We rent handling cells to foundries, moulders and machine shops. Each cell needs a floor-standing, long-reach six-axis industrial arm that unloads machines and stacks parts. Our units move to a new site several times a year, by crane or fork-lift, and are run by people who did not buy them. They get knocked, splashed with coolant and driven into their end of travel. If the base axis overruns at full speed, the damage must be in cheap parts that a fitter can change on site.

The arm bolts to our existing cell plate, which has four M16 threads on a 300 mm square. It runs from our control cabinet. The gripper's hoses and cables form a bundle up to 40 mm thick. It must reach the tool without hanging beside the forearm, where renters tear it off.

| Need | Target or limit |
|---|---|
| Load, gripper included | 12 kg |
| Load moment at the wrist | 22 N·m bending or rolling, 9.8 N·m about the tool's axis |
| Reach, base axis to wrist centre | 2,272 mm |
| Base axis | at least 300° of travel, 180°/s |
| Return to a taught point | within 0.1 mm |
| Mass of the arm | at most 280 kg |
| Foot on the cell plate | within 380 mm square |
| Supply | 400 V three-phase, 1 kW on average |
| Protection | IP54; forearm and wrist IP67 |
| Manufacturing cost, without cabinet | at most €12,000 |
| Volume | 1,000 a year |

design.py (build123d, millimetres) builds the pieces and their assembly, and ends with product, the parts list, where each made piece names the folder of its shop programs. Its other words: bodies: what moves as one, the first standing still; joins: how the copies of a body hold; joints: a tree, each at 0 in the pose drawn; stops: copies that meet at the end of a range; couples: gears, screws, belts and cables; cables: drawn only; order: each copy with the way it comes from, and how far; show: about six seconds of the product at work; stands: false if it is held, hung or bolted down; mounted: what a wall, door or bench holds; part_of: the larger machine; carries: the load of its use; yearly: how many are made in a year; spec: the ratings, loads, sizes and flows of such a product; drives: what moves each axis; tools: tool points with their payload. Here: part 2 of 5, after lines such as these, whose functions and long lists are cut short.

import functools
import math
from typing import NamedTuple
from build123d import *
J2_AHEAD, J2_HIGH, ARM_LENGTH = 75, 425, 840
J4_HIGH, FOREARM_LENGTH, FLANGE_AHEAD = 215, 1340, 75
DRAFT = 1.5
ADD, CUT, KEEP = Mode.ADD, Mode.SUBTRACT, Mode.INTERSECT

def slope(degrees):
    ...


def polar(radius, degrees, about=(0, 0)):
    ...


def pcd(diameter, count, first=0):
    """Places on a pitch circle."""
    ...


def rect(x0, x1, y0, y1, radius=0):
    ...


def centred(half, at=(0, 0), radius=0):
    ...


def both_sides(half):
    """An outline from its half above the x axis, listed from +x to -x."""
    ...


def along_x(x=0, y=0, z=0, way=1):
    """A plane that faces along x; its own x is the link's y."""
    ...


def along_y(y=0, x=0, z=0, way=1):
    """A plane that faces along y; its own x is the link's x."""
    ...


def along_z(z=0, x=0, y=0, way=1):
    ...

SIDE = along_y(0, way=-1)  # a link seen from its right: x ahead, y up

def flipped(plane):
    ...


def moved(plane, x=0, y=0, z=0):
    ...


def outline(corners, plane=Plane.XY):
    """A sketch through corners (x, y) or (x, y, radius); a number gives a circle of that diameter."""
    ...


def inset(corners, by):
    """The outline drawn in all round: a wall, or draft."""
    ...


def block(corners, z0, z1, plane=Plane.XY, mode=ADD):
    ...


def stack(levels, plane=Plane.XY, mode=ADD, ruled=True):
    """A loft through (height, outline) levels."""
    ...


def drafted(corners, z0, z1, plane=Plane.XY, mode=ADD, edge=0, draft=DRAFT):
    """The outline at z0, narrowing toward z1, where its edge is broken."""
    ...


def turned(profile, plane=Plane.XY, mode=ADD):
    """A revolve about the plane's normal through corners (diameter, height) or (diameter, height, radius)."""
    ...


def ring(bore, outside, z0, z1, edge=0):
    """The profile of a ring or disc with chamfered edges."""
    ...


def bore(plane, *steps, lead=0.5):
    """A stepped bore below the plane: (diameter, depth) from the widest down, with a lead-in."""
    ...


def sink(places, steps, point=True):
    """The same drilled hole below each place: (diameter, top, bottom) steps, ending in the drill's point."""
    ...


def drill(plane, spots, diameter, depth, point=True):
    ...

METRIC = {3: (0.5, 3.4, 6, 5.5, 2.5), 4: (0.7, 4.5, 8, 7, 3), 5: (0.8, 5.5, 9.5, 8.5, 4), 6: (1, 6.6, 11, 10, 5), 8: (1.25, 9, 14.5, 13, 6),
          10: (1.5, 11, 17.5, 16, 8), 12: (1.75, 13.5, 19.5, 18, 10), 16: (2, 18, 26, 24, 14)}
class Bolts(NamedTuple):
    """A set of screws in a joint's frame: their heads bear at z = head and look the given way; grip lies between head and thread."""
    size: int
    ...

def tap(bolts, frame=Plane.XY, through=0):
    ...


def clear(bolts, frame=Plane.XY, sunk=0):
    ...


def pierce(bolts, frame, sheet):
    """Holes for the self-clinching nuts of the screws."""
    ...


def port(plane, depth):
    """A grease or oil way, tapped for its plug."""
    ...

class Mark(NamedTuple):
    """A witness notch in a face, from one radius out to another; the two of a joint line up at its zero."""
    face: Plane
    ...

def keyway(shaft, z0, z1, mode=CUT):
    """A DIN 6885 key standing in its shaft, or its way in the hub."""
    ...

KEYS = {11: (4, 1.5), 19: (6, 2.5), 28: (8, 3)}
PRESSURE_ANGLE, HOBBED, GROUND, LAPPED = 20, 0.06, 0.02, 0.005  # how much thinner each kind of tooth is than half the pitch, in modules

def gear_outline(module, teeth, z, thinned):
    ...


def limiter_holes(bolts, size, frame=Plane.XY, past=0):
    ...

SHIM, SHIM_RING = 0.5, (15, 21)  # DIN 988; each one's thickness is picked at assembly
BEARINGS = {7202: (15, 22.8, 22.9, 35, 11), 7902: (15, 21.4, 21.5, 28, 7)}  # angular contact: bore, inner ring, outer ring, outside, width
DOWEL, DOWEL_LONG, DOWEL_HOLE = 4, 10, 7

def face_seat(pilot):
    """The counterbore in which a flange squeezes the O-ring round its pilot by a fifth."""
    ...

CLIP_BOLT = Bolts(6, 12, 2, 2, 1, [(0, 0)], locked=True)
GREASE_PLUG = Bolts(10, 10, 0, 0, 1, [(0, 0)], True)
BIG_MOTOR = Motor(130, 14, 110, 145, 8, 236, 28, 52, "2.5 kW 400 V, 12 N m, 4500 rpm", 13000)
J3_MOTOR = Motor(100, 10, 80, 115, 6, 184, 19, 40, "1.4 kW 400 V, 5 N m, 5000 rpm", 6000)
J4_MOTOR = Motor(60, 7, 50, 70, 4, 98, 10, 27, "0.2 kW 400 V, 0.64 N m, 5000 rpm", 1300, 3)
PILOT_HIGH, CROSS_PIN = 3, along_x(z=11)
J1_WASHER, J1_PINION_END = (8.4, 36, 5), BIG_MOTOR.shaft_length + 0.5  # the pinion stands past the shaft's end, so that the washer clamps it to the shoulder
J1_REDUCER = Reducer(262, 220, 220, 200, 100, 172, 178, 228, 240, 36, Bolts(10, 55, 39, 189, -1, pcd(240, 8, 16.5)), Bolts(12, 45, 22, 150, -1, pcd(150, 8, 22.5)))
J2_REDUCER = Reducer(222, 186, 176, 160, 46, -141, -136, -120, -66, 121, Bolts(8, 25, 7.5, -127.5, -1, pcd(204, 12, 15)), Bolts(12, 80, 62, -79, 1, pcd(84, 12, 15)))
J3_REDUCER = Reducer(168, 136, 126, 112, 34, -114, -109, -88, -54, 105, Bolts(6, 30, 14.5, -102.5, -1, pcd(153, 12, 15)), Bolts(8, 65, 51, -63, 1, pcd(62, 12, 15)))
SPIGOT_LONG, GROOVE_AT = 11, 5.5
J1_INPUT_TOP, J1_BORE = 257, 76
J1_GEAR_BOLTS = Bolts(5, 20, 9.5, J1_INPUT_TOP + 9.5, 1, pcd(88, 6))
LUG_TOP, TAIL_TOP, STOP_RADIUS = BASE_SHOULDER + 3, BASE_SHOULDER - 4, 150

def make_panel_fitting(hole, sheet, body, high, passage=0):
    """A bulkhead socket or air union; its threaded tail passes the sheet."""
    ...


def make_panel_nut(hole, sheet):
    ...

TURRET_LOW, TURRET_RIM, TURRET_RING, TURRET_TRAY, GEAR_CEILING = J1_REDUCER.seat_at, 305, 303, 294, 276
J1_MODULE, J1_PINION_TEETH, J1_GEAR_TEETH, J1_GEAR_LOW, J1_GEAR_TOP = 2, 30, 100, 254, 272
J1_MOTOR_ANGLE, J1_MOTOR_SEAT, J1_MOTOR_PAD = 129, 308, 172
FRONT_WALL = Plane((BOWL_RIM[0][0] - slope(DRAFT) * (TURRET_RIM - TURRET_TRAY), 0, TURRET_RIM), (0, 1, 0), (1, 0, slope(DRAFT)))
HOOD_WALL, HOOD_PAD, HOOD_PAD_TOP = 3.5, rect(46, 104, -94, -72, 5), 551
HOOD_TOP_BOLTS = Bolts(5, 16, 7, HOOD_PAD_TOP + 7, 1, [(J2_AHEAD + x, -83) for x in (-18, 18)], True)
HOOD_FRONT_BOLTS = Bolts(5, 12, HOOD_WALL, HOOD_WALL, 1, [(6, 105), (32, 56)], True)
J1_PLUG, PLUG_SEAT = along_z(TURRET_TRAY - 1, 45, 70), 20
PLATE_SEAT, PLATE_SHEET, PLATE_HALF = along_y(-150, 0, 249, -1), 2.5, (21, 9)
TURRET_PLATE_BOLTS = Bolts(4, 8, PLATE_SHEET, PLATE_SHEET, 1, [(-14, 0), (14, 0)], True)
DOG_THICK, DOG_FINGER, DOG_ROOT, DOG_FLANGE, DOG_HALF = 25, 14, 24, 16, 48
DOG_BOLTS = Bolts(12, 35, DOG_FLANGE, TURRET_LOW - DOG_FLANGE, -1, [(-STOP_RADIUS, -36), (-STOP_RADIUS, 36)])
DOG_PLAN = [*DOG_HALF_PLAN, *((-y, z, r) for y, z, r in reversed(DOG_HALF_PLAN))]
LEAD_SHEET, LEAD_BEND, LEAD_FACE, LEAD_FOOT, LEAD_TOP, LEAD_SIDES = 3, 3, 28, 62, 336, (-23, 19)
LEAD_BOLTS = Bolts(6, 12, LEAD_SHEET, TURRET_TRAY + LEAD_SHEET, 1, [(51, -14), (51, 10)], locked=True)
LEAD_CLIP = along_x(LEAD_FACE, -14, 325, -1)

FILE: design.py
def make_stop_dog():
    with BuildPart() as part:
        block(DOG_PLAN, -DOG_THICK / 2, DOG_THICK / 2, along_x(-STOP_RADIUS))
        clear(DOG_BOLTS)
    return part.part


def make_turret_plate():
    with BuildPart() as part:
        block(centred(PLATE_HALF, radius=2), 0, PLATE_SHEET)
        clear(TURRET_PLATE_BOLTS)
    return part.part


def make_lead_bracket():
    low, back = TURRET_TRAY + LEAD_SHEET, LEAD_FACE + LEAD_SHEET
    with BuildPart() as part:
        block([(LEAD_FOOT, TURRET_TRAY), (LEAD_FOOT, low), (back, low, LEAD_BEND), (back, LEAD_TOP), (LEAD_FACE, LEAD_TOP), (LEAD_FACE, TURRET_TRAY, LEAD_BEND + LEAD_SHEET)], -LEAD_SIDES[1], -LEAD_SIDES[0], SIDE)
        clear(LEAD_BOLTS)
        pierce(CLIP_BOLT, LEAD_CLIP, LEAD_SHEET)
    return part.part


def j1_gear_profile():
    tip = J1_MODULE * (J1_GEAR_TEETH + 2)
    return [(J1_REDUCER.input + 1, J1_GEAR_LOW), (tip, J1_GEAR_LOW), (tip, J1_GEAR_TOP), (J1_BORE, J1_GEAR_TOP), (J1_BORE, J1_INPUT_TOP),
            (J1_REDUCER.input + 0.02, J1_INPUT_TOP), (J1_REDUCER.input + 0.02, J1_GEAR_LOW + 0.5)]


def make_j1_gear():
    with BuildPart() as part:
        turned(j1_gear_profile())
        extrude(gear_outline(J1_MODULE, J1_GEAR_TEETH, J1_GEAR_LOW, GROUND), J1_GEAR_TOP - J1_GEAR_LOW, (0, 0, 1), mode=KEEP)
        clear(J1_GEAR_BOLTS, sunk=J1_GEAR_TOP - J1_GEAR_BOLTS.head)
    return part.part


class Spur(NamedTuple):
    """A pinion or wheel on its shaft: teeth from z0 to z1, and a hub that reaches back to hub_at, with a keyway or a cross pin."""
    module: float
    teeth: int
    z0: float
    z1: float
    bore: float
    hub: float = 0
    hub_at: float = 0
    pin: int = 0
    thinned: float = HOBBED

    def profile(self):
        tip, low = self.module * (self.teeth + 2), self.hub_at if self.hub else self.z0
        hub = [(self.hub, low), (self.hub, self.z0)] if self.hub else []
        return [(self.bore + 0.8, low), *hub, (tip, self.z0), (tip, self.z1), (self.bore + 0.8, self.z1), (self.bore, self.z1 - 0.4), (self.bore, low + 0.4)]


def make_spur(gear):
    with BuildPart() as part:
        extrude(gear_outline(gear.module, gear.teeth, gear.z0, gear.thinned), gear.z1 - gear.z0, (0, 0, 1))
        if gear.hub:
            block(gear.hub, gear.hub_at, gear.z0)
        inside = gear.profile()
        turned([(0, inside[0][1]), inside[0], *reversed(inside[-3:]), (0, gear.z1)], mode=CUT)
        if gear.pin:
            block(gear.pin, -gear.hub, gear.hub, CROSS_PIN, CUT)
        elif round(gear.bore) in KEYS:
            keyway(round(gear.bore), inside[0][1], gear.z1)
    return part.part


J1_PINION = Spur(J1_MODULE, J1_PINION_TEETH, J1_MOTOR_SEAT - J1_GEAR_TOP - 2, J1_PINION_END, BIG_MOTOR.shaft + 0.02, 44, PILOT_HIGH + 2, thinned=GROUND)


def make_j1_pinion():
    return make_spur(J1_PINION)


# ---------------------------------------------------------------- hood over the J1 and J2 motors
HOOD_ROWS = [(-104, -62, 556, 116, 84), (-20, -140, 558, 120, 100), (90, -205, 566, 130, 80), (245, -215, 578, 140, 80)]  # y, rear, top, front and rear radii
HOOD_PLAN = [(226, -130), (226, 50, 60), (184, 192, 14), (50, 246, 330), (-150, 196), (-260, 150), (-260, -130)]
HOOD_LEAN = [(262, -1.5), (350, 2), (440, 6.5), (520, 15), (580, 30), (630, 50)]  # height, and how far the side has leaned in
HOOD_SEAM = [(-110, 260), (48, 260), (34, 322), (-32, 445, 40), (-66, 512, 40), (-96, 538), (-98, 640), (-110, 640)]
HOOD_TOP_LIMITER, HOOD_FRONT_LIMITER = (5.5, 7, 9.5), (6.6, 8, 9.5)  # bore, outside and flange; wide in front, where the screws stand in a cast face
HOOD_HEM = [(240, 250), (240, 316), (70, 324, 200), (-70, 372, 120), (-126, 470, 90), (-130, 640), (-280, 640), (-280, 250)]


@functools.cache
def hood_body(wall=0):
    front, low = FRONT_WALL.origin.X + HOOD_WALL, 280
    levels = []
    for y, rear, top, front_radius, rear_radius in HOOD_ROWS:
        row = [(rear, low - 2 * wall), (front + slope(DRAFT) * (TURRET_RIM - low + 2 * wall), low - 2 * wall), (front - slope(DRAFT) * (top - TURRET_RIM), top, front_radius), (rear + 8, top, rear_radius)]
        levels.append((-y, inset(row, wall)))
    with BuildPart() as body:
        stack(levels, along_y(0, way=-1), ruled=False)
        stack([(z, inset(HOOD_PLAN, lean + wall)) for z, lean in HOOD_LEAN], mode=KEEP, ruled=False)
        if wall:
            drafted(inset(HOOD_PAD, -3.5), HOOD_PAD_TOP + 12, HOOD_PAD_TOP, mode=CUT, draft=5)
            drafted(inset(HOOD_PAD, -1.5), HOOD_PAD_TOP - 9, HOOD_PAD_TOP)
        else:
            drafted(inset(HOOD_PAD, -4.5), HOOD_PAD_TOP + 1, HOOD_TOP_BOLTS.head, draft=10)
    return body.part


@functools.cache
def hood_trim():
    with BuildPart() as trim:
        block(HOOD_SEAM, -290, 250, along_x())
        block(HOOD_HEM, -260, 120, along_y(0, way=-1))
    return trim.part


@functools.cache
def hood_moulding():
    with BuildPart() as part:
        add(hood_body())
        add(hood_trim(), mode=CUT)
        add(hood_body(HOOD_WALL), mode=CUT)
    return part.part


def make_hood():
    with BuildPart() as part:
        add(hood_moulding())
        limiter_holes(HOOD_TOP_BOLTS, HOOD_TOP_LIMITER)
        limiter_holes(HOOD_FRONT_BOLTS, HOOD_FRONT_LIMITER, FRONT_WALL, 1.5)
    return part.part


# ---------------------------------------------------------------- lower arm: origin on J2, z toward J3
ARM_BOW, ARM_PARTING, ARM_INSIDE, ARM_WALL = 86, -166, -156, 8
ARM_J2_FACE, ARM_J3_FACE, ARM_J2_PAD, ARM_J3_PAD = -137, -110, -177, -140
# share of the length, half width, y of the flank's edge, half width of the crown, y of the crown
ARM_ROWS = [(0, 116, -190, 44, -230), (0.125, 106, -201, 36, -249), (0.25, 98, -209, 30, -261), (0.375, 93, -214, 27, -267), (0.5, 91, -215, 26, -268),
            (0.625, 89, -211, 26, -263), (0.75, 88, -202, 27, -250), (0.875, 86, -188, 30, -229), (1, 84, -174, 32, -199)]
ARM_RADIUS = (ARM_LENGTH ** 2 / 4 + ARM_BOW ** 2) / (2 * ARM_BOW)
ARM_HOLES, ARM_HOLE = (0.18, 0.32, 0.53, 0.73), 52  # shares of the length at which the core comes out
ARM_PADS = (0.43, 0.66)  # seats for the user's cable clamps, on the inner face
ARM_J2, ARM_J3 = along_y(), along_y(z=ARM_LENGTH)
ARM_PAD_FACE, ARM_PAD_HOLES = ARM_INSIDE + 5, Bolts(6, 6, 0, 0, 1, [(-61, -25), (-61, 25)])
J3_STOP_HOLE = Bolts(8, 14, 0, ARM_J3_FACE - 2, 1, [(46, 100)])
ARM_MARKS = [Mark(frame.offset(face), half - 7, half, 0) for frame, face, half in ((ARM_J2, ARM_J2_FACE, ARM_ROWS[0][1]), (ARM_J3, ARM_J3_FACE, ARM_ROWS[-1][1]))]
CLAMP_FACE, CLAMP_SPAN, CLAMP_SHEET = -252, 56, 3
CLAMPS = [Plane((x, CLAMP_FACE, z), (math.cos(math.radians(a)), 0, math.sin(math.radians(a))), (0, -1, 0)) for x, z, a in ((-98, 76, 197), (-90, 712, 166))]
CLAMP_BOLTS = Bolts(6, 16, CLAMP_SHEET, CLAMP_SHEET, 1, [(0, -CLAMP_SPAN / 2), (0, CLAMP_SPAN / 2)], locked=True)
CLAMP_CLIP = along_z(CLAMP_SHEET, 2)
J2_PLUG, J3_PLUG = along_y(-194, 0, -65, -1), along_y(-180, 0, ARM_LENGTH + 12, -1)
GREASE_POCKET = (26, 10)
J2_NOTCH = [(-14, 14, 6), (-40, -14, 6), (-40, -26), (40, -26), (40, -14, 6), (14, 14, 6)]


def arm_station(share):
    """The plane across the bowed arm: x toward its front."""
    turn = (2 * share - 1) * math.asin(ARM_LENGTH / 2 / ARM_RADIUS)
    origin = (ARM_RADIUS * (1 - math.cos(turn)) - ARM_BOW, 0, ARM_LENGTH / 2 + ARM_RADIUS * math.sin(turn))
    return Plane(origin, (math.cos(turn), 0, -math.sin(turn)), (math.sin(turn), 0, math.cos(turn)))


def arm_pad(share):
    station = arm_station(share)
    return Plane(station.origin, station.x_dir, (0, 1, 0)).offset(ARM_PAD_FACE)


def arm_body(wall):
    """The bowed beam with its two round ends, less a wall."""
    def section(half, flank, crown, outside):
        side = [(half - 0.6, ARM_INSIDE, 6), (half, ARM_PARTING), (half - slope(2) * (ARM_PARTING - flank), flank, 12), (crown, outside, 30)]
        if wall:
            side = [(half - wall, ARM_INSIDE - wall, 2), (half - wall - 0.8, flank + wall / 2, 5), (crown - wall / 3, outside + wall, 22)]
        return side

    with BuildPart() as body:
        loft([outline(section(*row) + [(-x, *rest) for x, *rest in reversed(section(*row))], arm_station(share)) for share, *row in ARM_ROWS])
        for (share, *row), way in ((ARM_ROWS[0], 1), (ARM_ROWS[-1], -1)):
            station, side = arm_station(share), section(*row)
            revolve(outline([(0, side[0][1]), *side, (0, side[-1][1])], station), Axis(station.origin, (0, way, 0)), 180)
    return body.part


@functools.cache
def arm_skin():
    with BuildPart() as skin:
        add(arm_body(0))
        drafted(2 * ARM_ROWS[0][1] - 3.4, ARM_PARTING + 3, ARM_J2_FACE, ARM_J2, edge=1)
        drafted(2 * ARM_ROWS[-1][1] - 1.6, ARM_PARTING + 2, ARM_J3_FACE, ARM_J3, edge=1)
        drafted(centred((15, 17), J3_STOP_HOLE.spots[0], 5), ARM_PARTING, J3_STOP_HOLE.head, ARM_J3, edge=2)  # seat for the J3 stop, which has still to be worked out
        for share in ARM_PADS:
            drafted(rect(-72, -50, -36, 36, 5), ARM_INSIDE - ARM_PAD_FACE - 1, 0, arm_pad(share), edge=1.5)
        for clamp in CLAMPS:
            for spot in CLAMP_BOLTS.spots:
                drafted(28, -66, 0, moved(clamp, *spot), edge=1.5)
                fillet(skin.edges(Select.NEW), 4)
        drafted(J2_NOTCH, 50, 0, J2_PLUG, CUT, draft=4)
        drafted(52, 30, 0, J3_PLUG, CUT, draft=4)
        for plug, face in ((J2_PLUG, ARM_J2_FACE), (J3_PLUG, ARM_J3_FACE)):
            drafted(GREASE_POCKET[0], plug.origin.Y - face - 3, plug.origin.Y - face + GREASE_POCKET[1], plug, CUT, draft=8)
    return skin.part


@functools.cache
def arm_core():
    with BuildPart() as core:
        add(arm_body(ARM_WALL))
        drafted(146, ARM_INSIDE - ARM_WALL - 4, ARM_J3_PAD, ARM_J3, edge=6)
        drafted(122, ARM_INSIDE, ARM_J2_PAD, ARM_J2, CUT, edge=4)
        block(inset(J2_NOTCH, -ARM_WALL - 2), -ARM_WALL, 60, J2_PLUG, CUT)
        block(30, -50, 0, J2_PLUG, CUT)
        block(68, -ARM_WALL, 40, J3_PLUG, CUT)
        block(26, -50, 0, J3_PLUG, CUT)
        for clamp in CLAMPS:
            for spot in CLAMP_BOLTS.spots:
                block(22, -28, 0, moved(clamp, *spot), CUT)
        for share in ARM_HOLES:
            drafted(ARM_HOLE, ARM_INSIDE - ARM_WALL - 4, ARM_INSIDE + 30, along_y(0, arm_station(share).origin.X, arm_station(share).origin.Z))
    return core.part


@functools.cache
def make_lower_arm():
    with BuildPart() as part:
        add(arm_skin())
        add(arm_core(), mode=CUT)
        for unit, frame, face, plug in ((J2_REDUCER, ARM_J2, ARM_J2_FACE, J2_PLUG), (J3_REDUCER, ARM_J3, ARM_J3_FACE, J3_PLUG)):
            bore(frame.offset(face), (unit.carrier, face - unit.output_at))
            tap(unit.carrier_bolts, frame)
            tap(GREASE_PLUG, plug)
            drill(plug, [(0, 0)], 8.5, unit.output_at - plug.origin.Y, False)
        for clamp in CLAMPS:
            tap(CLAMP_BOLTS, clamp)
        for share in ARM_PADS:
            tap(ARM_PAD_HOLES, arm_pad(share))
        tap(J3_STOP_HOLE, ARM_J3)
        for mark in ARM_MARKS:
            mark.cut()
    return part.part


CLAMP_PLATE = both_sides([(34, 10, 3), (14, 14, 6), (10, CLAMP_SPAN / 2 + 9, 7), (-10, CLAMP_SPAN / 2 + 9, 7)])


def make_clamp_plate():
    with BuildPart() as part:
        block(CLAMP_PLATE, 0, CLAMP_SHEET)
        clear(CLAMP_BOLTS)
        pierce(CLIP_BOLT, CLAMP_CLIP, CLAMP_SHEET)
    return part.part


# ---------------------------------------------------------------- elbow: origin on J3, x along the forearm
J3_AXIS, J3_MOTOR_SEAT, J3_BARREL, J3_COVER_SEAT, J3_MOTOR_SPOTFACE = along_y(), -32, 184, 46, 140
J3_DRIVE = Plane((0, J3_MOTOR_SEAT, 0), (1, 0, 0), (0, -1, 0))
J3_MOTOR_BOLTS = Bolts(6, 20, J3_MOTOR.plate, -J3_MOTOR.plate, -1, pcd(J3_MOTOR.circle, 4, 45))
J4_REAR, J4_CONE, J4_FRONT, J4_DRUM, J4_NOSE, ELBOW_TOP, ELBOW_PAD = 132, 198, 272, 222, 166, 118.5, 93
J4_SLANT, J4_OFFSET, J4_PINION_X, J4_DRIVE_SEAT = 45, 30, 218, 112
J4_AXIS = along_x(0, 0, J4_HIGH)
J4_DRIVE = Plane((J4_PINION_X, *polar(J4_OFFSET, 90 - J4_SLANT, (0, J4_HIGH))), (1, 0, 0), (0, *polar(1, -J4_SLANT)))  # z runs out along the hypoid pinion
ELBOW_WEB = [(-88, 95, 14), (-88, -34, 20), (-24, -90, 30), (150, -94, 210), (288, 122, 60), (262, 190, 6), (140, 190, 6), (140, 95, 22)]
ELBOW_CHEEK = [(-78, 86, 12), (-78, -28, 18), (-20, -80, 28), (108, -80, 170), (226, 110, 50), (222, 182, 6), (145, 182, 6), (145, 86, 28)]
ELBOW_NECK = [(96, [(142, 0), (147, -77, 2), (220, -77, 30), (262, -42, 4), (264, 0)]), (186, [(137, 0), (141, -105, 2), (198, -105, 30), (264, -77, 4), (266, 0)])]  # the web flows into the J4 drum
ELBOW_ROOM = [(92, -66, 8), (150, -44, 60), (202, 6, 60), (262, 99, 6), (150, 99, 6), (134, 82, 6), (92, 82, 8)]
ELBOW_ROOM_SIDE = [(96, -46, 8), (130, -30, 60), (170, 8, 60), (216, 94, 6), (154, 94, 6), (138, 76, 6), (96, 76, 8)]
SLOT = Plane((216, -11, 22), (0.66, 0, 0.75), (0.75, 0, -0.66))
J3_COVER, J3_COVER_END, COVER_WALL = [(-80, 78, 16), (-80, -84, 78), (114, -84, 74), (114, 78, 16)], 162, 3
J3_POCKET = [(-72, 72.5, 8), (-72, -76, 70), (106, -76, 66), (106, 72.5, 8)]
J3_COVER_BOLTS = Bolts(4, 12, 4, -J3_COVER_SEAT - 4, -1, [(22, -92), (48, -92), (-40, 86), (84, 86)])
COVER_LIMITER = (4.5, 5.6, 7)  # bore, outside and flange, in the ears of the J3 and J4 covers
COVER_BOSS = 8.75  # half the width of the two bosses under the housing; a screw closes the spare thread in the foot of each
BOSS_FOOT = Plane((0, 0, J3_COVER_BOLTS.spots[0][1] - COVER_BOSS), (1, 0, 0), (0, slope(DRAFT), -1))
BOSS_BOLTS = Bolts(4, 8, 0, 0, 1, [(x, -28) for x, _ in J3_COVER_BOLTS.spots[:2]])
J4_SEAL, J4_SEAL_AT, J4_CHAMBER, J4_WALL_AT = (160, 180, 10), 168, 194, 254
J4_BEARING, J4_RACE, J4_PILOT, FOREARM_ROOT, J4_BORE = 154, 120, 124, 292, 68
J4_WASHER, J4_WASHER_SEAT, J4_FLANGE = (6.4, 12, 1.6), 13, 14
J4_OUTER_BOLTS = Bolts(6, 25, J4_FLANGE + J4_WASHER[2], J4_FRONT - J4_FLANGE - J4_WASHER[2], -1, pcd(138, 10, 18))
J4_INNER_BOLTS = Bolts(6, 70, 54, FOREARM_ROOT - 54, -1, pcd(98, 8, 22.5))
CHAMBER_SHEET, COIL_AT, FLAT_CABLE = 3, 154, (22, 2)  # each flat cable has twelve cores
CHAMBER_BOLTS = Bolts(5, 12, CHAMBER_SHEET, J4_REAR - CHAMBER_SHEET, -1, pcd(208, 8, 22.5), True, locked=True)
J4_SPIGOT, J4_SPIGOT_AT, J4_PLATE_AT, J4_MOTOR_AT = 46, 74, 142, 150
J4_HOUSING_BOLTS = Bolts(6, 50, J4_MOTOR_AT - J4_DRIVE_SEAT, J4_MOTOR_AT, 1, [(x, y) for x in (-46, 16) for y in (-37, 37)])
J4_COVER_BOLTS = Bolts(4, 12, 4, J4_DRIVE_SEAT + 4, 1, [(-71, -58), (46, -58), (-71, 45), (46, 45)])
J4_BOSS, J4_SPIGOT_BORE = rect(-79, 53, -66, 53), 56
EQUIPMENT_PAD, EQUIPMENT_HOLES = rect(-100, 80, -60, 60), Bolts(8, 12, 0, ELBOW_PAD, 1, [(x, y) for x in (-45, -5) for y in (-25, 25)])
BRACKET_SHEET = 3
BRACKET_BOLTS = Bolts(6, 14, BRACKET_SHEET, ELBOW_PAD + BRACKET_SHEET, 1, [(36, 24), (66, 24)], locked=True)
CHEEK, CHEEK_PAD = 78, Plane((171, 0, 47), (1, 0, 1), (0, -1, 0))
CHEEK_HOLES, CHEEK_HOLE = Bolts(6, 8, 0, CHEEK + 2, 1, [(-13, 0), (13, 0)]), Bolts(6, 8, 0, CHEEK, 1, [(120, 1)])
CHEEK_WALL, FRONT_FACE_WALL = 15, 12
WEB_SLOPE = (Vector(*ELBOW_WEB[4][:2]) - Vector(*ELBOW_WEB[3][:2])).normalized()
FRONT_FACE = Plane(SIDE.from_local_coords(ELBOW_WEB[3][:2]), (WEB_SLOPE.X, 0, WEB_SLOPE.Y), (WEB_SLOPE.Y, 1.2 / (J3_COVER_SEAT - 2), -WEB_SLOPE.X))  # left of the slot; x runs up it
ELBOW_CLIP = Plane(FRONT_FACE.from_local_coords((172, -24)), FRONT_FACE.y_dir, FRONT_FACE.z_dir)
CHEEK_PLUG = along_y(-76, 112, 30, -1)
# the J3 grease outlet and the J4 inlet and outlet, with their depths; the last leans away from the web, to give drill and tap room
ELBOW_PORTS = [(along_x(2.4 - J3_BARREL / 2, -70, 0, -1), 27), (along_z(J4_HIGH + ELBOW_TOP, 188), 34), (Plane((205, 56, 119.6), (1, 0, 0), (0, slope(10), -1)), 35)]
J4_LEAD_HOLE, USER_LEAD_HOLE, LEAD_BUSH = (182, 62), (106, -6), (25, 19, 10)  # a bush: hole, bore and length
LEAD_BUSHES = [along_y(J3_COVER_SEAT, *J4_LEAD_HOLE), along_z(ELBOW_WEB[0][1], *USER_LEAD_HOLE)]
# Each plug of the flat cables stands on a foot with two push-in studs
ELBOW_WALL, COIL_STUD, COIL_STUDS = 10, 5, [(-12, 27), (12, 27)]
ELBOW_PLUG_SEAT = Plane((COIL_AT, J3_COVER_SEAT - ELBOW_WALL, 52), (0, 0, 1), (0, -1, 0))


def j4_boss(stock=0):
    """The seat of the J4 drive, carried straight back to the parting."""
    (x0, y0, _), (x1, y1, _) = J4_BOSS[::2]
    low, high = (tuple(J4_DRIVE.from_local_coords((0, y, J4_DRIVE_SEAT + stock)))[1:] for y in (y1 - stock, y0))
    with BuildPart() as boss:
        block([(0, low[1] - 2), low, high, (62, J4_HIGH + 58), (0, J4_HIGH + 60)], J4_REAR, J4_FRONT, along_x())
        drafted(rect(J4_PINION_X + x0 - 4, J4_PINION_X + x1, 100, 300), 0, -160, SIDE, KEEP, draft=1.1)
    return boss.part


@functools.cache
def elbow_skin():
    with BuildPart() as skin:
        stack([(-J3_COVER_SEAT, inset(ELBOW_WEB, 2.5)), (2 - J3_COVER_SEAT, inset(ELBOW_WEB, 1.2)), (0, ELBOW_WEB), (42, inset(ELBOW_WEB, 1.2)), (CHEEK, ELBOW_CHEEK)], SIDE)
        drafted(centred((27, 13), radius=12), CHEEK - 1, CHEEK_HOLES.head, CHEEK_PAD, edge=1)
        face = -J3_REDUCER.seat_at
        turned([(0, 1 - J3_COVER_SEAT), (J3_BARREL - 2.4, 1 - J3_COVER_SEAT), (J3_BARREL, 0), (J3_BARREL - 4.4, face - 3), (J3_BARREL - 10, face), (0, face)], SIDE)
        turned([(0, J4_REAR), (J4_DRUM, J4_REAR), (J4_DRUM, J4_CONE, 20), (J4_NOSE, J4_FRONT - 4, 6), (J4_NOSE - 6, J4_FRONT), (0, J4_FRONT)], J4_AXIS)
        stack(ELBOW_NECK)
        rib = [(J4_REAR + 1, 60), (J4_FRONT - 3, 60), (J4_FRONT - 3, 84), (J4_CONE - 5, ELBOW_TOP + 2.5), (J4_REAR + 1, ELBOW_TOP + 2.5)]
        stack([(-27, inset(rib, 0.8)), (0, rib), (27, inset(rib, 0.8))], along_y(0, z=J4_HIGH, way=-1))
        add(j4_boss())
        for spot in J3_COVER_BOLTS.spots[:2]:
            for end, edge in ((-J3_COVER_SEAT, 0), (6, 2)):
                drafted(centred((COVER_BOSS, COVER_BOSS), spot, 4.5), 0, end, SIDE, edge=edge)
    return skin.part


@functools.cache
def elbow_cores():
    with BuildPart() as main:
        turned([(0, J4_REAR - 30), (J4_CHAMBER, J4_REAR - 30), (J4_CHAMBER, J4_SEAL_AT - 2, 4), (J4_SEAL[1] - 6, J4_SEAL_AT - 2), (J4_SEAL[1] - 8, 215), (154, J4_WALL_AT, 3), (J4_PILOT - 6, J4_WALL_AT),
                (J4_PILOT - 6, J4_FRONT + 30), (0, J4_FRONT + 30)], J4_AXIS)
        stack([(ELBOW_WALL - J3_COVER_SEAT, ELBOW_ROOM), (38, ELBOW_ROOM), (66, ELBOW_ROOM_SIDE)], SIDE)
        block(centred((88, 24), radius=23), -34, 45, SLOT)
        block(centred((FLAT_CABLE[0] / 2 + 1.5, 20), (COIL_AT - 0.5, 0), 6), 85, 125)
        drafted(J3_POCKET, -J3_COVER_SEAT - 25, -J3_MOTOR_SEAT - 3, SIDE, edge=3, draft=1)
        wide, narrow = J3_REDUCER.spigot - 5, J3_MOTOR.pilot - 6
        turned([(0, -115), (wide, -115), (wide, J3_REDUCER.end_at + 2, 2), (narrow, J3_REDUCER.end_at + 2), (narrow, -20), (0, -20)], J3_AXIS)
    return main.part

@functools.cache
def make_elbow_housing():
    with BuildPart() as part:
        add(elbow_skin())
        add(elbow_cores(), mode=CUT)
        bore(flipped(J3_AXIS.offset(J3_REDUCER.seat_at)), (J3_REDUCER.spigot, SPIGOT_LONG + 1), lead=1)
        tap(J3_REDUCER.case_bolts, J3_AXIS)
        block(J3_MOTOR_SPOTFACE, J3_MOTOR_SEAT, J3_MOTOR_SEAT + 8, J3_AXIS, CUT)
        bore(flipped(J3_DRIVE), face_seat(J3_MOTOR.pilot), (J3_MOTOR.pilot, J3_MOTOR_SEAT - J3_REDUCER.end_at), lead=0)
        tap(J3_MOTOR_BOLTS, J3_DRIVE)
        tap(J3_COVER_BOLTS, SIDE)
        tap(BOSS_BOLTS, BOSS_FOOT)
        drill(ELBOW_PLUG_SEAT.offset(1), COIL_STUDS, COIL_STUD, ELBOW_WALL + 2, False)
        bore(flipped(J4_AXIS.offset(J4_SEAL_AT - 2)), (J4_SEAL[1], J4_SEAL[2] + 2), lead=1)
        block(J4_NOSE + 2, J4_FRONT, J4_FRONT + 30, J4_AXIS, CUT)
        bore(J4_AXIS.offset(J4_FRONT), (J4_PILOT, 5))
        sink(J4_OUTER_BOLTS.places(J4_AXIS, J4_WASHER[2]), [(J4_WASHER_SEAT, 10, 0), (METRIC[6][1], 0, -J4_FLANGE)], False)
        tap(CHAMBER_BOLTS, J4_AXIS)
        bore(J4_DRIVE.offset(J4_DRIVE_SEAT), (J4_SPIGOT, J4_SPIGOT_BORE))
        tap(J4_HOUSING_BOLTS, J4_DRIVE)
        tap(J4_COVER_BOLTS, J4_DRIVE)
        block(EQUIPMENT_PAD, ELBOW_PAD, ELBOW_PAD + 5, mode=CUT)
        block(rect(J4_REAR, J4_FRONT, -40, 40), ELBOW_TOP, ELBOW_TOP + 5, along_z(J4_HIGH), CUT)
        for holes in (EQUIPMENT_HOLES, BRACKET_BOLTS):
            tap(holes)
        tap(CHEEK_HOLES, CHEEK_PAD, CHEEK_WALL)
        tap(CHEEK_HOLE, SIDE, CHEEK_WALL)
        tap(CLIP_BOLT, ELBOW_CLIP, FRONT_FACE_WALL)
        sink(GREASE_PLUG.places(CHEEK_PLUG), [(PLUG_SEAT, 3, 0), (GREASE_PLUG.size, 0, -12)], False)
        for plane, depth in zip(LEAD_BUSHES, (13, 29)):
            block(LEAD_BUSH[0], -depth, 1, plane, CUT)
        for plane, depth in ELBOW_PORTS:
            port(plane, depth)
    return part.part


@functools.cache
def j3_cover_body(wall=0):
    rows = [(J3_COVER_SEAT - wall, 0), (J3_COVER_END - 20, 2), (J3_COVER_END - 11, 4), (J3_COVER_END - 5 - wall / 2, 7), (J3_COVER_END - 1.5 - wall, 11), (J3_COVER_END - wall, 15)]
    with BuildPart() as body:
        stack([(-y, inset(J3_COVER, by + wall * (1 if by < 7 else 0.7 if by < 11 else 0.3))) for y, by in rows], SIDE)
        if not wall:
            for x, z in J3_COVER_BOLTS.spots:
                drafted(centred((7, 8.5), (x, z - math.copysign(2.5, z)), 5), -J3_COVER_SEAT, J3_COVER_BOLTS.head, SIDE)
    return body.part


def make_j3_cover():
    with BuildPart() as part:
        add(j3_cover_body())
        add(j3_cover_body(COVER_WALL), mode=CUT)
        limiter_holes(J3_COVER_BOLTS, COVER_LIMITER, SIDE)
    return part.part


J4_COVER_END = 253
J4_COVER = [(-77, -42, 5), (-55, -64, 5), (28, -64, 5), (52, -40, 5), (52, 27, 5), (28, 51, 5), (-55, 51, 5), (-77, 29, 5)]
J4_COVER_TIP = [(-72, -22, 5), (-55, -39, 5), (-2, -39, 5), (16, -21, 5), (16, 19, 5), (-2, 37, 5), (-55, 37, 5), (-72, 20, 5)]
# The leads' grommet slides in a notch that is open to the rim, so that the cover lifts off over the plugged motor
J4_COVER_LEAD, GROMMET_BORE, GROMMET_LIP = Plane((-4, 50, 168), (1, 0, 0), (0, 1, slope(1))), 10, (2.5, 1.5)
NOTCH_LONG = J4_COVER_LEAD.origin.Z - J4_DRIVE_SEAT


def cover_notch(wider=0, past=0):
    return [(-11 - wider, NOTCH_LONG + past), (-9 - wider, -9 - wider, 8 + wider), (9 + wider, -9 - wider, 8 + wider), (11 + wider, NOTCH_LONG + past)]


@functools.cache
def j4_cover_body(wall=0):
    with BuildPart() as body:
        stack([(J4_DRIVE_SEAT - wall, inset(J4_COVER, wall)), (J4_COVER_END - 62 - wall / 4, inset(J4_COVER, wall + 1.4)), (J4_COVER_END - wall, inset(J4_COVER_TIP, wall * 0.9))])
        if not wall:
            for x, y in J4_COVER_BOLTS.spots:
                drafted(centred((8, 8), (x - math.copysign(2.5, x), y - math.copysign(2.5, y)), 4), J4_DRIVE_SEAT, J4_COVER_BOLTS.head)
    return body.part


def make_j4_cover():
    with BuildPart() as part:
        add(j4_cover_body())
        add(j4_cover_body(COVER_WALL), mode=CUT)
        block(cover_notch(past=1), -7, 1, J4_COVER_LEAD, CUT)
        limiter_holes(J4_COVER_BOLTS, COVER_LIMITER)
    return part.part


def make_grommet():
    wide, thick = GROMMET_LIP
    with BuildPart() as part:
        block(cover_notch(past=-0.1), -COVER_WALL, 0, J4_COVER_LEAD)
        for z in (-COVER_WALL - thick, 0):
            block(cover_notch(wide, -0.1), z, z + thick, J4_COVER_LEAD)
        block(GROMMET_BORE, -7, 2, J4_COVER_LEAD, CUT)
    return part.part


BRACKET_X, BRACKET_FOOT, BRACKET_AT, BRACKET_HIGH, BRACKET_BEND = (24, 120), 10, 50, 84, 3
BRACKET_STEP = (EQUIPMENT_PAD[1][0] - 2, ELBOW_PAD + 7)
BRACKET_TOP = ELBOW_PAD + BRACKET_HIGH
USER_SOCKETS = {"Camera socket": ((46, 155), 12, 10, 20), "Sensor socket": ((92, 156), 16, 20, 26), "Signal socket": ((88, 120), 24, 32, 22), "Air outlet": ((46, 120), 14, 14, 14)}  # place, hole, body, height
BRACKET_PLATE = [(BRACKET_X[0], ELBOW_PAD - 1), (BRACKET_X[1], ELBOW_PAD - 1), (BRACKET_X[1], BRACKET_TOP - 10), (BRACKET_X[1] - 10, BRACKET_TOP), (BRACKET_X[0] + 10, BRACKET_TOP), (BRACKET_X[0], BRACKET_TOP - 10)]
FLANGE_HOLE = 3  # for sockets with a square flange
FLANGE_SPOTS = [corner[:2] for corner in centred((10, 10), USER_SOCKETS["Camera socket"][0]) + centred((16, 14), USER_SOCKETS["Signal socket"][0])[1:3]]


def make_user_bracket():
    low, inner = ELBOW_PAD + BRACKET_SHEET, BRACKET_AT - BRACKET_SHEET
    with BuildPart() as part:
        block([(BRACKET_FOOT, ELBOW_PAD), (BRACKET_AT, ELBOW_PAD, BRACKET_BEND + BRACKET_SHEET), (BRACKET_AT, BRACKET_TOP), (inner, BRACKET_TOP), (inner, low, BRACKET_BEND), (BRACKET_FOOT, low)], *BRACKET_X, along_x())
        block(BRACKET_PLATE, -BRACKET_AT - 1, 0, SIDE, KEEP)
        block(rect(BRACKET_STEP[0], BRACKET_X[1], 0, BRACKET_AT), ELBOW_PAD, BRACKET_STEP[1], mode=CUT)
        clear(BRACKET_BOLTS)
        for spot, hole, _, _ in USER_SOCKETS.values():
            drill(SIDE.offset(-inner), [spot], hole + 0.3, BRACKET_SHEET, False)
        drill(SIDE.offset(-inner), FLANGE_SPOTS, FLANGE_HOLE, BRACKET_SHEET, False)
    return part.part


def make_user_socket(name):
    _, hole, body, high = USER_SOCKETS[name]
    return make_panel_fitting(hole, BRACKET_SHEET, body, high, 6 * name.startswith("Air"))


def make_user_nut(name):
    return make_panel_nut(USER_SOCKETS[name][1], BRACKET_SHEET)


# ---------------------------------------------------------------- J4, along its axis
J4_GEAR, J4_GEAR_BACK, J4_GEAR_BORE, J4_HYPOID, J4_RATIO = 144, 231, 72, 22, 20
SLEEVE_REAR, SLEEVE_HUB, SLEEVE_SLOT, SLOT_END = 137, 92, 12, COIL_AT + FLAT_CABLE[0] / 2 + 0.5  # the slot is open to the rear: the flat cables are laid in with their plugs on
BUSH_SQUEEZE = 0.8  # of the rubber clamp in the slot: at each side, and under the guide flange
SEAL_RING = ring(150, J4_SEAL[0], J4_SEAL_AT - 2, J4_SEAL_AT + 12, 0.8)
SLEEVE_BOLTS = Bolts(4, 50, 42, J4_GEAR_BACK - 42, -1, pcd(80, 6, 30))
GUIDE_PIPE, PASSAGE, GUIDE_FLANGE, GUIDE_END = 56, 50, 110, 1066
GUIDE_BOLTS = Bolts(4, 12, 3.5, SLEEVE_REAR - 3.5, -1, pcd(80, 3), locked=True)


def make_j4_outer_ring():
    with BuildPart() as part:
        turned([(J4_PILOT - 0.02, J4_FRONT - 3), (J4_PILOT - 0.02, J4_FRONT), (J4_BEARING, J4_FRONT), (J4_BEARING, FOREARM_ROOT - 4), (J4_BEARING - 6, FOREARM_ROOT - 1), (J4_RACE + 0.1, FOREARM_ROOT - 1),
                (J4_RACE + 0.1, 287), (J4_RACE + 10.1, 282), (J4_RACE + 0.1, 277), (J4_RACE + 0.1, J4_FRONT - 3)])
        tap(J4_OUTER_BOLTS)
        Mark(along_z(FOREARM_ROOT - 1), J4_RACE / 2, J4_RACE / 2 + 8, 180).cut()
    return part.part


def make_j4_inner_ring():
    with BuildPart() as part:
        turned([(76, J4_FRONT), (J4_RACE, J4_FRONT), (J4_RACE, 277), (J4_RACE + 10, 282), (J4_RACE, 287), (J4_RACE, FOREARM_ROOT), (FOREARM_PILOT[0] - 0.02, FOREARM_ROOT),
                (FOREARM_PILOT[0] - 0.02, FOREARM_ROOT + 5), (J4_BORE, FOREARM_ROOT + 5), (J4_BORE, J4_FRONT + 5), (76, J4_FRONT + 5)])
        clear(J4_INNER_BOLTS)
        Mark(along_z(FOREARM_ROOT), J4_RACE / 2 - 2, J4_RACE / 2, 180).cut()
    return part.part


def make_j4_ring_gear():
    teeth = J4_PINION_X + J4_HYPOID / 2 + 0.2
    with BuildPart() as part:  # hypoid teeth drawn as their working faces
        turned([(J4_GEAR_BORE, J4_GEAR_BACK), (110, J4_GEAR_BACK), (112, teeth), (J4_GEAR, teeth), (J4_GEAR, 246), (112, 246), (112, J4_FRONT), (75.98, J4_FRONT), (75.98, J4_FRONT + 4),
                (J4_BORE, J4_FRONT + 4), (J4_BORE, J4_GEAR_BACK + 5), (J4_GEAR_BORE, J4_GEAR_BACK + 5)])
        clear(J4_INNER_BOLTS, sunk=J4_INNER_BOLTS.head - J4_GEAR_BACK)
        tap(SLEEVE_BOLTS)
    return part.part


def j4_sleeve_profile():
    seat, rear, shoulder = SEAL_RING[-2][0] + 0.08, SEAL_RING[0][1], SEAL_RING[3][1]
    return [(J4_BORE + 2, SLEEVE_REAR), (SLEEVE_HUB - 1, SLEEVE_REAR), (SLEEVE_HUB, SLEEVE_REAR + 0.5), (SLEEVE_HUB, rear), (seat - 1, rear), (seat, rear + 1), (seat, shoulder), (seat + 6, shoulder), (seat + 6, shoulder + 2),
            (SLEEVE_HUB, shoulder + 2), (SLEEVE_HUB, J4_GEAR_BACK), (J4_GEAR_BORE - 0.04, J4_GEAR_BACK), (J4_GEAR_BORE - 0.04, J4_GEAR_BACK + 3.5), (J4_GEAR_BORE - 1, J4_GEAR_BACK + 4),
            (J4_BORE, J4_GEAR_BACK + 4), (J4_BORE, SLEEVE_REAR + 1)]


def make_j4_sleeve():
    with BuildPart() as part:
        turned(j4_sleeve_profile())
        clear(SLEEVE_BOLTS, sunk=SLEEVE_BOLTS.head - SLEEVE_REAR)
        tap(GUIDE_BOLTS)
        block(rect(-SLEEVE_HUB, 0, -SLEEVE_SLOT / 2, SLEEVE_SLOT / 2), SLEEVE_REAR, SLOT_END, mode=CUT)
    return part.part


def make_j4_seal_ring():
    return make_turned(SEAL_RING)


def make_sleeve_bush():
    """A slit rubber clamp that grips the two flat cables and seals the forearm round them; its lips hold it in the slot."""
    half = SLEEVE_SLOT / 2 + BUSH_SQUEEZE
    with BuildPart() as part:
        for inside, outside in ((J4_BORE - 2.4, J4_BORE), (SLEEVE_HUB, SLEEVE_HUB + 3)):
            turned(ring(inside, outside, SLEEVE_REAR, SLOT_END))
        block(rect(-SLEEVE_HUB, 0, -SLEEVE_SLOT / 2 - 2, SLEEVE_SLOT / 2 + 2), SLEEVE_REAR, SLOT_END, mode=KEEP)
        block(rect(-SLEEVE_HUB / 2 - 0.5, 1 - J4_BORE / 2, -half, half), SLEEVE_REAR - BUSH_SQUEEZE, SLOT_END)
        block(centred((FLAT_CABLE[1], FLAT_CABLE[0] / 2), (0, COIL_AT - 0.5)), -SLEEVE_HUB, 0, along_x(), CUT)
    return part.part


COIL_PLUG, COIL_FOOT, COIL_STUD_LONG = (40, 26, 14), rect(-18, 18, 0, 31, 3), 8


@functools.cache
def make_coil_plug():
    """A mated in-line plug and socket at each end of the flat cables, which run along x; its foot lies on z = 0."""
    (long, wide, high), middle = COIL_PLUG, along_x(z=COIL_PLUG[2] / 2)
    with BuildPart() as part:
        block(centred((wide / 2 - 1, high / 2 - 1), radius=2), -long / 2, 0, middle)
        block(centred((wide / 2, high / 2), radius=3), -2, long / 2, middle)
        block(COIL_FOOT, 0, 3)
        for spot in COIL_STUDS:  # their fins are drawn as they sit in the hole
            turned([(0, 0), (COIL_STUD + 0.1, 0), (COIL_STUD + 0.1, 1.5 - COIL_STUD_LONG), (COIL_STUD - 2, -COIL_STUD_LONG), (0, -COIL_STUD_LONG)], along_z(0, *spot))
    return part.part


V_RING_WIDE, GUIDE_RECESS = 8, SLEEVE_HUB + 6  # the V-ring as fitted; its seat on the flange reaches over the sleeve's end


def make_v_ring():
    """It is stretched on to the guide flange and turns with it; its lip runs on the chamber's cover."""
    with BuildPart() as part:
        turned([(GUIDE_FLANGE + d, J4_REAR + z) for d, z in ((-2.3, 1.8), (3, 1.8), (12, -0.7), (13, 0.2), (7, 2.2), (13, 2.6), (13, V_RING_WIDE), (-2.3, V_RING_WIDE))])
    return part.part


def guide_flange_profile():
    rear, front = J4_REAR - CHAMBER_SHEET, J4_REAR + V_RING_WIDE
    return [(PASSAGE + 3, rear), (GUIDE_FLANGE - 2, rear), (GUIDE_FLANGE, rear + 1), (GUIDE_FLANGE, front), (GUIDE_RECESS, front), (GUIDE_RECESS, SLEEVE_REAR), (GUIDE_PIPE + 1.1, SLEEVE_REAR),
            (GUIDE_PIPE + 0.1, SLEEVE_REAR - 0.5), (GUIDE_PIPE + 0.1, J4_REAR), (PASSAGE, J4_REAR), (PASSAGE, rear + 1.5)]


def make_guide_flange():
    with BuildPart() as part:
        turned(guide_flange_profile())
        clear(GUIDE_BOLTS, sunk=GUIDE_BOLTS.head - J4_REAR + CHAMBER_SHEET)
    return part.part


GUIDE_RING, GUIDE_RING_AT, GUIDE_GROOVE = (53, 2), GUIDE_END - 8, (53.2, 2.7)  # an O-ring, squeezed by a fifth, bears the pipe's front end in its bored seat
GUIDE_PROFILE = ring(PASSAGE, GUIDE_PIPE, J4_REAR, GUIDE_END, 0.5)


def make_guide_pipe():
    with BuildPart() as part:
        turned(GUIDE_PROFILE)
        turned(ring(GUIDE_GROOVE[0], GUIDE_PIPE + 2, -GUIDE_GROOVE[1] / 2, GUIDE_GROOVE[1] / 2), along_z(GUIDE_RING_AT), CUT)
    return part.part


def make_chamber_cover():
    with BuildPart() as part:
        turned(ring(GUIDE_FLANGE + 2, J4_DRUM, J4_REAR - CHAMBER_SHEET, J4_REAR))
        clear(CHAMBER_BOLTS)
    return part.part


# the J4 pinion unit, along the hypoid pinion
# Its bearings stand back to back on a shoulder: the shim at the collar sets the mesh, the one at the spacer the preload
J4_BEARINGS_AT, J4_CHAMBER_AT = (77, 107), 118
J4_WHEEL = Spur(1, 54, 124, 134, 11.02, 22, J4_CHAMBER_AT)
J4_PINION = Spur(1, 18, J4_MOTOR_AT - 135, J4_MOTOR.shaft_length, J4_MOTOR.shaft + 0.02, 14, 7, J4_MOTOR.pin)
J4_CENTRES = J4_WHEEL.module * (J4_WHEEL.teeth + J4_PINION.teeth) / 2
J4_MOTOR_FRAME = Plane((-J4_CENTRES, 0, J4_MOTOR_AT), (1, 0, 0), (0, 0, -1))
J4_MOTOR_BOLTS = Bolts(4, 14, J4_MOTOR.plate, -J4_MOTOR.plate, -1, pcd(J4_MOTOR.circle, 4, 45))
END_WASHER = (4.3, 16, 2)


def wheel_bolt(wheel):
    return Bolts(4, 12, END_WASHER[2] + 0.5, wheel.z1 + END_WASHER[2], 1, [(0, 0)], True, locked=True)


J4_WHEEL_BOLT = wheel_bolt(J4_WHEEL)
J4_HOUSING = both_sides([(36, 28, 6), (20, 45, 6), (-53, 45, 6), (-70, 26, 6)])
J4_SPUR_ROOM = ((0, 64), (-J4_CENTRES, 26))  # x and diameter
J4_PINION_WAY, J4_SHOULDER, J4_SHOULDER_AT = 24, 29, J4_BEARINGS_AT[0] + BEARINGS[7202][4]
J4_BEARING_SEAT = BEARINGS[7202][3] - 0.02  # each outer ring is pressed in by its own face, from its own end
J4_DOWELS = [(-12, -38), (-12, 38)]


def make_j4_hypoid_pinion():
    collar, shank, seat = J4_BEARINGS_AT[0] - SHIM, BEARINGS[7202][0], round(J4_WHEEL.bore)
    with BuildPart() as part:
        turned([(0, 45), (J4_HYPOID - 4, 45), (J4_HYPOID, 48), (J4_HYPOID, 67), (18, 69), (18, 71), (22, 72), (22, collar), (shank, collar), (shank, J4_CHAMBER_AT - 0.5), (seat, J4_CHAMBER_AT - 0.5),
                (seat, J4_WHEEL.z1 - 0.5), (0, J4_WHEEL.z1 - 0.5)])
        keyway(seat, J4_CHAMBER_AT + 2, J4_WHEEL.z1 - 2, ADD)
        tap(J4_WHEEL_BOLT)
    return part.part


def make_j4_pinion_housing():
    with BuildPart() as part:
        block(J4_HOUSING, J4_DRIVE_SEAT, J4_PLATE_AT)
        turned([(0, J4_SPIGOT_AT), (J4_SPIGOT - 1.04, J4_SPIGOT_AT), (J4_SPIGOT - 0.04, J4_SPIGOT_AT + 0.5), (J4_SPIGOT - 0.04, J4_DRIVE_SEAT), (0, J4_DRIVE_SEAT)])
        for x, diameter in J4_SPUR_ROOM:
            block(diameter, J4_CHAMBER_AT, J4_PLATE_AT, along_z(0, x), CUT)
        bore(along_z(J4_CHAMBER_AT), (J4_BEARING_SEAT, J4_CHAMBER_AT - J4_BEARINGS_AT[1]), (J4_SHOULDER, J4_CHAMBER_AT - J4_SPIGOT_AT))
        bore(along_z(J4_SPIGOT_AT, way=-1), (J4_BEARING_SEAT, J4_SHOULDER_AT - J4_SPIGOT_AT))
        clear(J4_HOUSING_BOLTS)
        drill(along_z(J4_PLATE_AT), J4_DOWELS, DOWEL, DOWEL_HOLE)
    return part.part


def make_j4_motor_plate():
    with BuildPart() as part:
        block(J4_HOUSING, J4_PLATE_AT, J4_MOTOR_AT)
        bore(flipped(J4_MOTOR_FRAME), face_seat(J4_MOTOR.pilot), (J4_MOTOR.pilot, PILOT_HIGH + 0.5), (J4_PINION_WAY, J4_MOTOR_AT - J4_PLATE_AT), lead=0)
        tap(J4_MOTOR_BOLTS, J4_MOTOR_FRAME, J4_MOTOR_AT - J4_PLATE_AT)
        clear(J4_HOUSING_BOLTS)
        drill(along_z(J4_MOTOR_AT), J4_DOWELS, DOWEL, J4_MOTOR_AT - J4_PLATE_AT, False)
    return part.part


def spacer_profile(number, length):
    return ring(BEARINGS[number][0] + 0.2, math.floor(BEARINGS[number][1]), 0, length)


J4_SPACER = spacer_profile(7202, J4_BEARINGS_AT[1] - J4_SHOULDER_AT - SHIM)


def make_turned(profile):
    with BuildPart() as part:
        turned(profile)
    return part.part


def make_j4_spacer():
    return make_turned(J4_SPACER)


def make_j4_wheel():
    return make_spur(J4_WHEEL)


def make_j4_pinion():
    return make_spur(J4_PINION)


# ---------------------------------------------------------------- forearm: origin on J4 above J3
FOREARM_TUBE, FOREARM_WAIST, FOREARM_WALL = 115, 490, 5
MOTOR_BOX_REAR, MOTOR_BOX_TAPER, FOREARM_END, WRIST_AT, MOTOR_BOX_HALF, NOSE_HALF = 914, 1085, 1180, 1196, 61, 54
MOTOR_BOX_RIM, MOTOR_BOX_CROWN, MOTOR_BOX_FLOOR, SCOOP_FLOOR = -86, -108, -41, -30
SCOOP = [(1066, 75), (1076, 6, 40), (1112, SCOOP_FLOOR, 60), (WRIST_AT + 20, SCOOP_FLOOR), (WRIST_AT + 20, 75)]
MOTOR_ROOM = both_sides([(FOREARM_END + 25, 42), (1135, 42), (MOTOR_BOX_TAPER, 47, 30), (MOTOR_BOX_REAR + 16, 47, 10)])
GASKET, GASKET_GAP, FOAM_STRIP, FOAM_GAP = 1, 0.8, 3, 2  # the cover's seals, free and as fitted: round its rim, and against the motor plate
FOAM_WIDE, FOAM_EDGE = 10, 0.5  # the strip passes the gasket's two ends, and its edge presses on the forearm
COVER_SEAT = SIDE.offset(-MOTOR_BOX_RIM - GASKET_GAP)
ARM_COVER_BOLTS = Bolts(4, 14, 5 + GASKET_GAP, -MOTOR_BOX_RIM + 5, 1, [(x, way * z) for x, z in ((924, 53.5), (1036, 53.5), (1152, 48.5)) for way in (-1, 1)])
PLATE_BOLTS = Bolts(5, 20, 10, FOREARM_END + 10, 1, [(y, way * z) for y, z in ((-36.5, 17), (-52, 47.5), (-76, 47.5)) for way in (-1, 1)])
PLATE_DOWELS = [(-64, -47.5), (-64, 47.5)]
GUIDE_SEAT, GUIDE_CORE, GUIDE_SEAT_FROM, FOREARM_PILOT = GUIDE_GROOVE[0] + 1.6 * GUIDE_RING[1], 52, GUIDE_END - 22, (80, 6)
FOREARM_PLUG_SEAT, FLOOR_WALL = along_y(MOTOR_BOX_FLOOR, 956, 15, -1), 14


def box_section(y0, y1, half, radius=4):
    lean = slope(DRAFT) * half
    return [(y0, 0), (y0 + lean, -half, radius), (y1 - lean, -half, radius), (y1, 0), (y1 - lean, half, radius), (y0 + lean, half, radius)]


@functools.cache
def forearm_skin():
    rim = MOTOR_BOX_RIM - 4  # with the stock that is milled off the cover's seat
    with BuildPart() as skin:
        turned([(0, FOREARM_ROOT), (FOREARM_TUBE - 2, FOREARM_ROOT), (FOREARM_TUBE, FOREARM_ROOT + 12), (FOREARM_TUBE, FOREARM_WAIST - 20, 30), (FOREARM_TUBE - 9, FOREARM_WAIST, 20),
                (FOREARM_TUBE, FOREARM_WAIST + 20, 30), (FOREARM_TUBE + 2, MOTOR_BOX_TAPER - 8), (2 * NOSE_HALF - 4, FOREARM_END - 6), (0, FOREARM_END - 6)], along_x())
        stack([(MOTOR_BOX_REAR - 40, box_section(-40, -8, 38)), (MOTOR_BOX_REAR, box_section(rim, -8, MOTOR_BOX_HALF)), (MOTOR_BOX_TAPER, box_section(rim, -8, MOTOR_BOX_HALF)),
               (FOREARM_END, box_section(rim, -8, NOSE_HALF))], along_x())
        fillet([edge for edge in skin.edges(Select.NEW) if edge.center().X < MOTOR_BOX_TAPER], 6)
        stack([(-70, inset(SCOOP, -1.8)), (0, SCOOP), (70, inset(SCOOP, -1.8))], mode=CUT)
    return skin.part


@functools.cache
def forearm_core():
    room = FOREARM_TUBE - 2 * FOREARM_WALL
    with BuildPart() as core:
        turned([(0, FOREARM_ROOT - 50), (J4_BORE + 4, FOREARM_ROOT - 50), (J4_BORE + 4, FOREARM_ROOT + 28), (room, FOREARM_ROOT + 42), (room, FOREARM_WAIST - 22), (room - 9, FOREARM_WAIST), (room, FOREARM_WAIST + 22),
                (room + 1, GUIDE_END - 44), (GUIDE_CORE + 10, GUIDE_END - 28), (GUIDE_CORE, GUIDE_END - 10), (GUIDE_CORE, GUIDE_END + 60), (0, GUIDE_END + 60)], along_x())
        block(MOTOR_ROOM, -MOTOR_BOX_FLOOR, -MOTOR_BOX_RIM + 30, SIDE)
    return core.part


@functools.cache
def make_forearm():
    with BuildPart() as part:
        add(forearm_skin())
        add(forearm_core(), mode=CUT)
        block(rect(MOTOR_BOX_REAR - 20, WRIST_AT, -70, 70), 0, 16, COVER_SEAT, CUT)
        bore(along_x(FOREARM_ROOT, way=-1), FOREARM_PILOT)
        tap(J4_INNER_BOLTS, along_x())
        tap(ARM_COVER_BOLTS, SIDE)
        tap(PLATE_BOLTS, along_x())
        drill(along_x(FOREARM_END), PLATE_DOWELS, DOWEL, DOWEL_HOLE)
        block(GUIDE_SEAT, GUIDE_SEAT_FROM, FOREARM_END, along_x(), CUT)
        drill(FOREARM_PLUG_SEAT, COIL_STUDS, COIL_STUD, FLOOR_WALL, False)
    return part.part


ARM_COVER = both_sides([(FOREARM_END, NOSE_HALF, 2), (MOTOR_BOX_TAPER, MOTOR_BOX_HALF - 0.5, 60), (MOTOR_BOX_REAR, MOTOR_BOX_HALF - 0.5, 7)])
ARM_COVER_ROOM = both_sides([(FOREARM_END - 6, 42, 3), (MOTOR_BOX_TAPER, 47, 60), (MOTOR_BOX_REAR + 16, 47, 8)])
ARM_COVER_CROWN = both_sides([(FOREARM_END - 16, 34, 6), (MOTOR_BOX_TAPER, 41, 60), (MOTOR_BOX_REAR + 26, 41, 10)])
ARM_COVER_HOLLOW = [(-MOTOR_BOX_RIM, ARM_COVER_ROOM), (9 - MOTOR_BOX_RIM, inset(ARM_COVER_ROOM, 0.5)), (-MOTOR_BOX_CROWN - 4.5, inset(ARM_COVER_CROWN, 2))]


@functools.cache
def arm_cover_casting():
    rim, crown = -MOTOR_BOX_RIM, -MOTOR_BOX_CROWN
    with BuildPart() as part:
        stack([(rim, ARM_COVER), (rim + 10, inset(ARM_COVER, 0.4)), (crown, ARM_COVER_CROWN)], SIDE)
        stack(ARM_COVER_HOLLOW, SIDE, CUT)
    return part.part


def make_forearm_cover():
    with BuildPart() as part:
        add(arm_cover_casting())
        block(rect(FOREARM_END - FOAM_GAP, FOREARM_END, -60, 60), 0, 16, COVER_SEAT, CUT)
        clear(ARM_COVER_BOLTS, SIDE, 20)
    return part.part


GASKET_HALF = [(MOTOR_BOX_REAR, MOTOR_BOX_HALF - 0.5, 7), ARM_COVER[1], (FOREARM_END - FOAM_GAP, NOSE_HALF), (FOREARM_END - FOAM_GAP, MOTOR_ROOM[0][1]), *MOTOR_ROOM[1:4]]
GASKET_PLAN = both_sides(GASKET_HALF)


def make_cover_gasket():
    with BuildPart() as part:
        block(GASKET_PLAN, 0, GASKET)
        drill(along_z(GASKET), ARM_COVER_BOLTS.spots, METRIC[4][1], GASKET, False)
    return part.part


def make_foam_strip():
    with BuildPart() as part:
        block(rect(FOREARM_END - FOAM_GAP, FOREARM_END - FOAM_GAP + FOAM_STRIP, 3 - NOSE_HALF, NOSE_HALF - 3), -FOAM_EDGE, FOAM_WIDE - FOAM_EDGE, COVER_SEAT)
    return part.part


# ---------------------------------------------------------------- wrist: origin on the wrist centre
WRIST_REAR, PLATE_REAR = WRIST_AT - FOREARM_LENGTH, FOREARM_END - FOREARM_LENGTH
WRIST_INSIDE, WRIST_PARTING, WRIST_OUTSIDE, WRIST_CROWN, WRIST_FOOT, WRIST_HUB, WRIST_HALF = -53, -78, -109, -116, 17, 104, 50
J5_AXIS, J6_AXIS = along_y(), along_x()
HEAD_BACK, HEAD_INSIDE, HEAD_HUB, HEAD_REAR, HEAD_FRONT, HEAD_RING, HEAD_ROOM, BEVEL_FLOOR = -45, -24, 96, 22, 55, 104, 77, 28
HEAD_FLAT = WRIST_INSIDE + 1.5  # milled on the head's ring, where it passes the body's inner face
J5_BEARING, J5_BEARING_AT, J5_BEARING_END, J5_RACE, J5_TUBE, J5_SEAL = 80, -61, -71, 56, 32, (50, 62, 5)
# The two ring gears face each other with both pinions between them. Each is drawn to its pitch face; the teeth stand ADDENDUM beyond it, and their tips pass 1 clear of the other set's
WRIST_GEAR, WRIST_BAND, WRIST_HYPOID, WRIST_OFFSET, HYPOID_TEETH, J5_RATIO, J6_RATIO = 78, 58, 12.6, 23, (16, 37), 50, 24
ADDENDUM, TIP_ROOM, MESH_GAP, J5_TEETH_AT = 1.1, 1, 0.2, -78
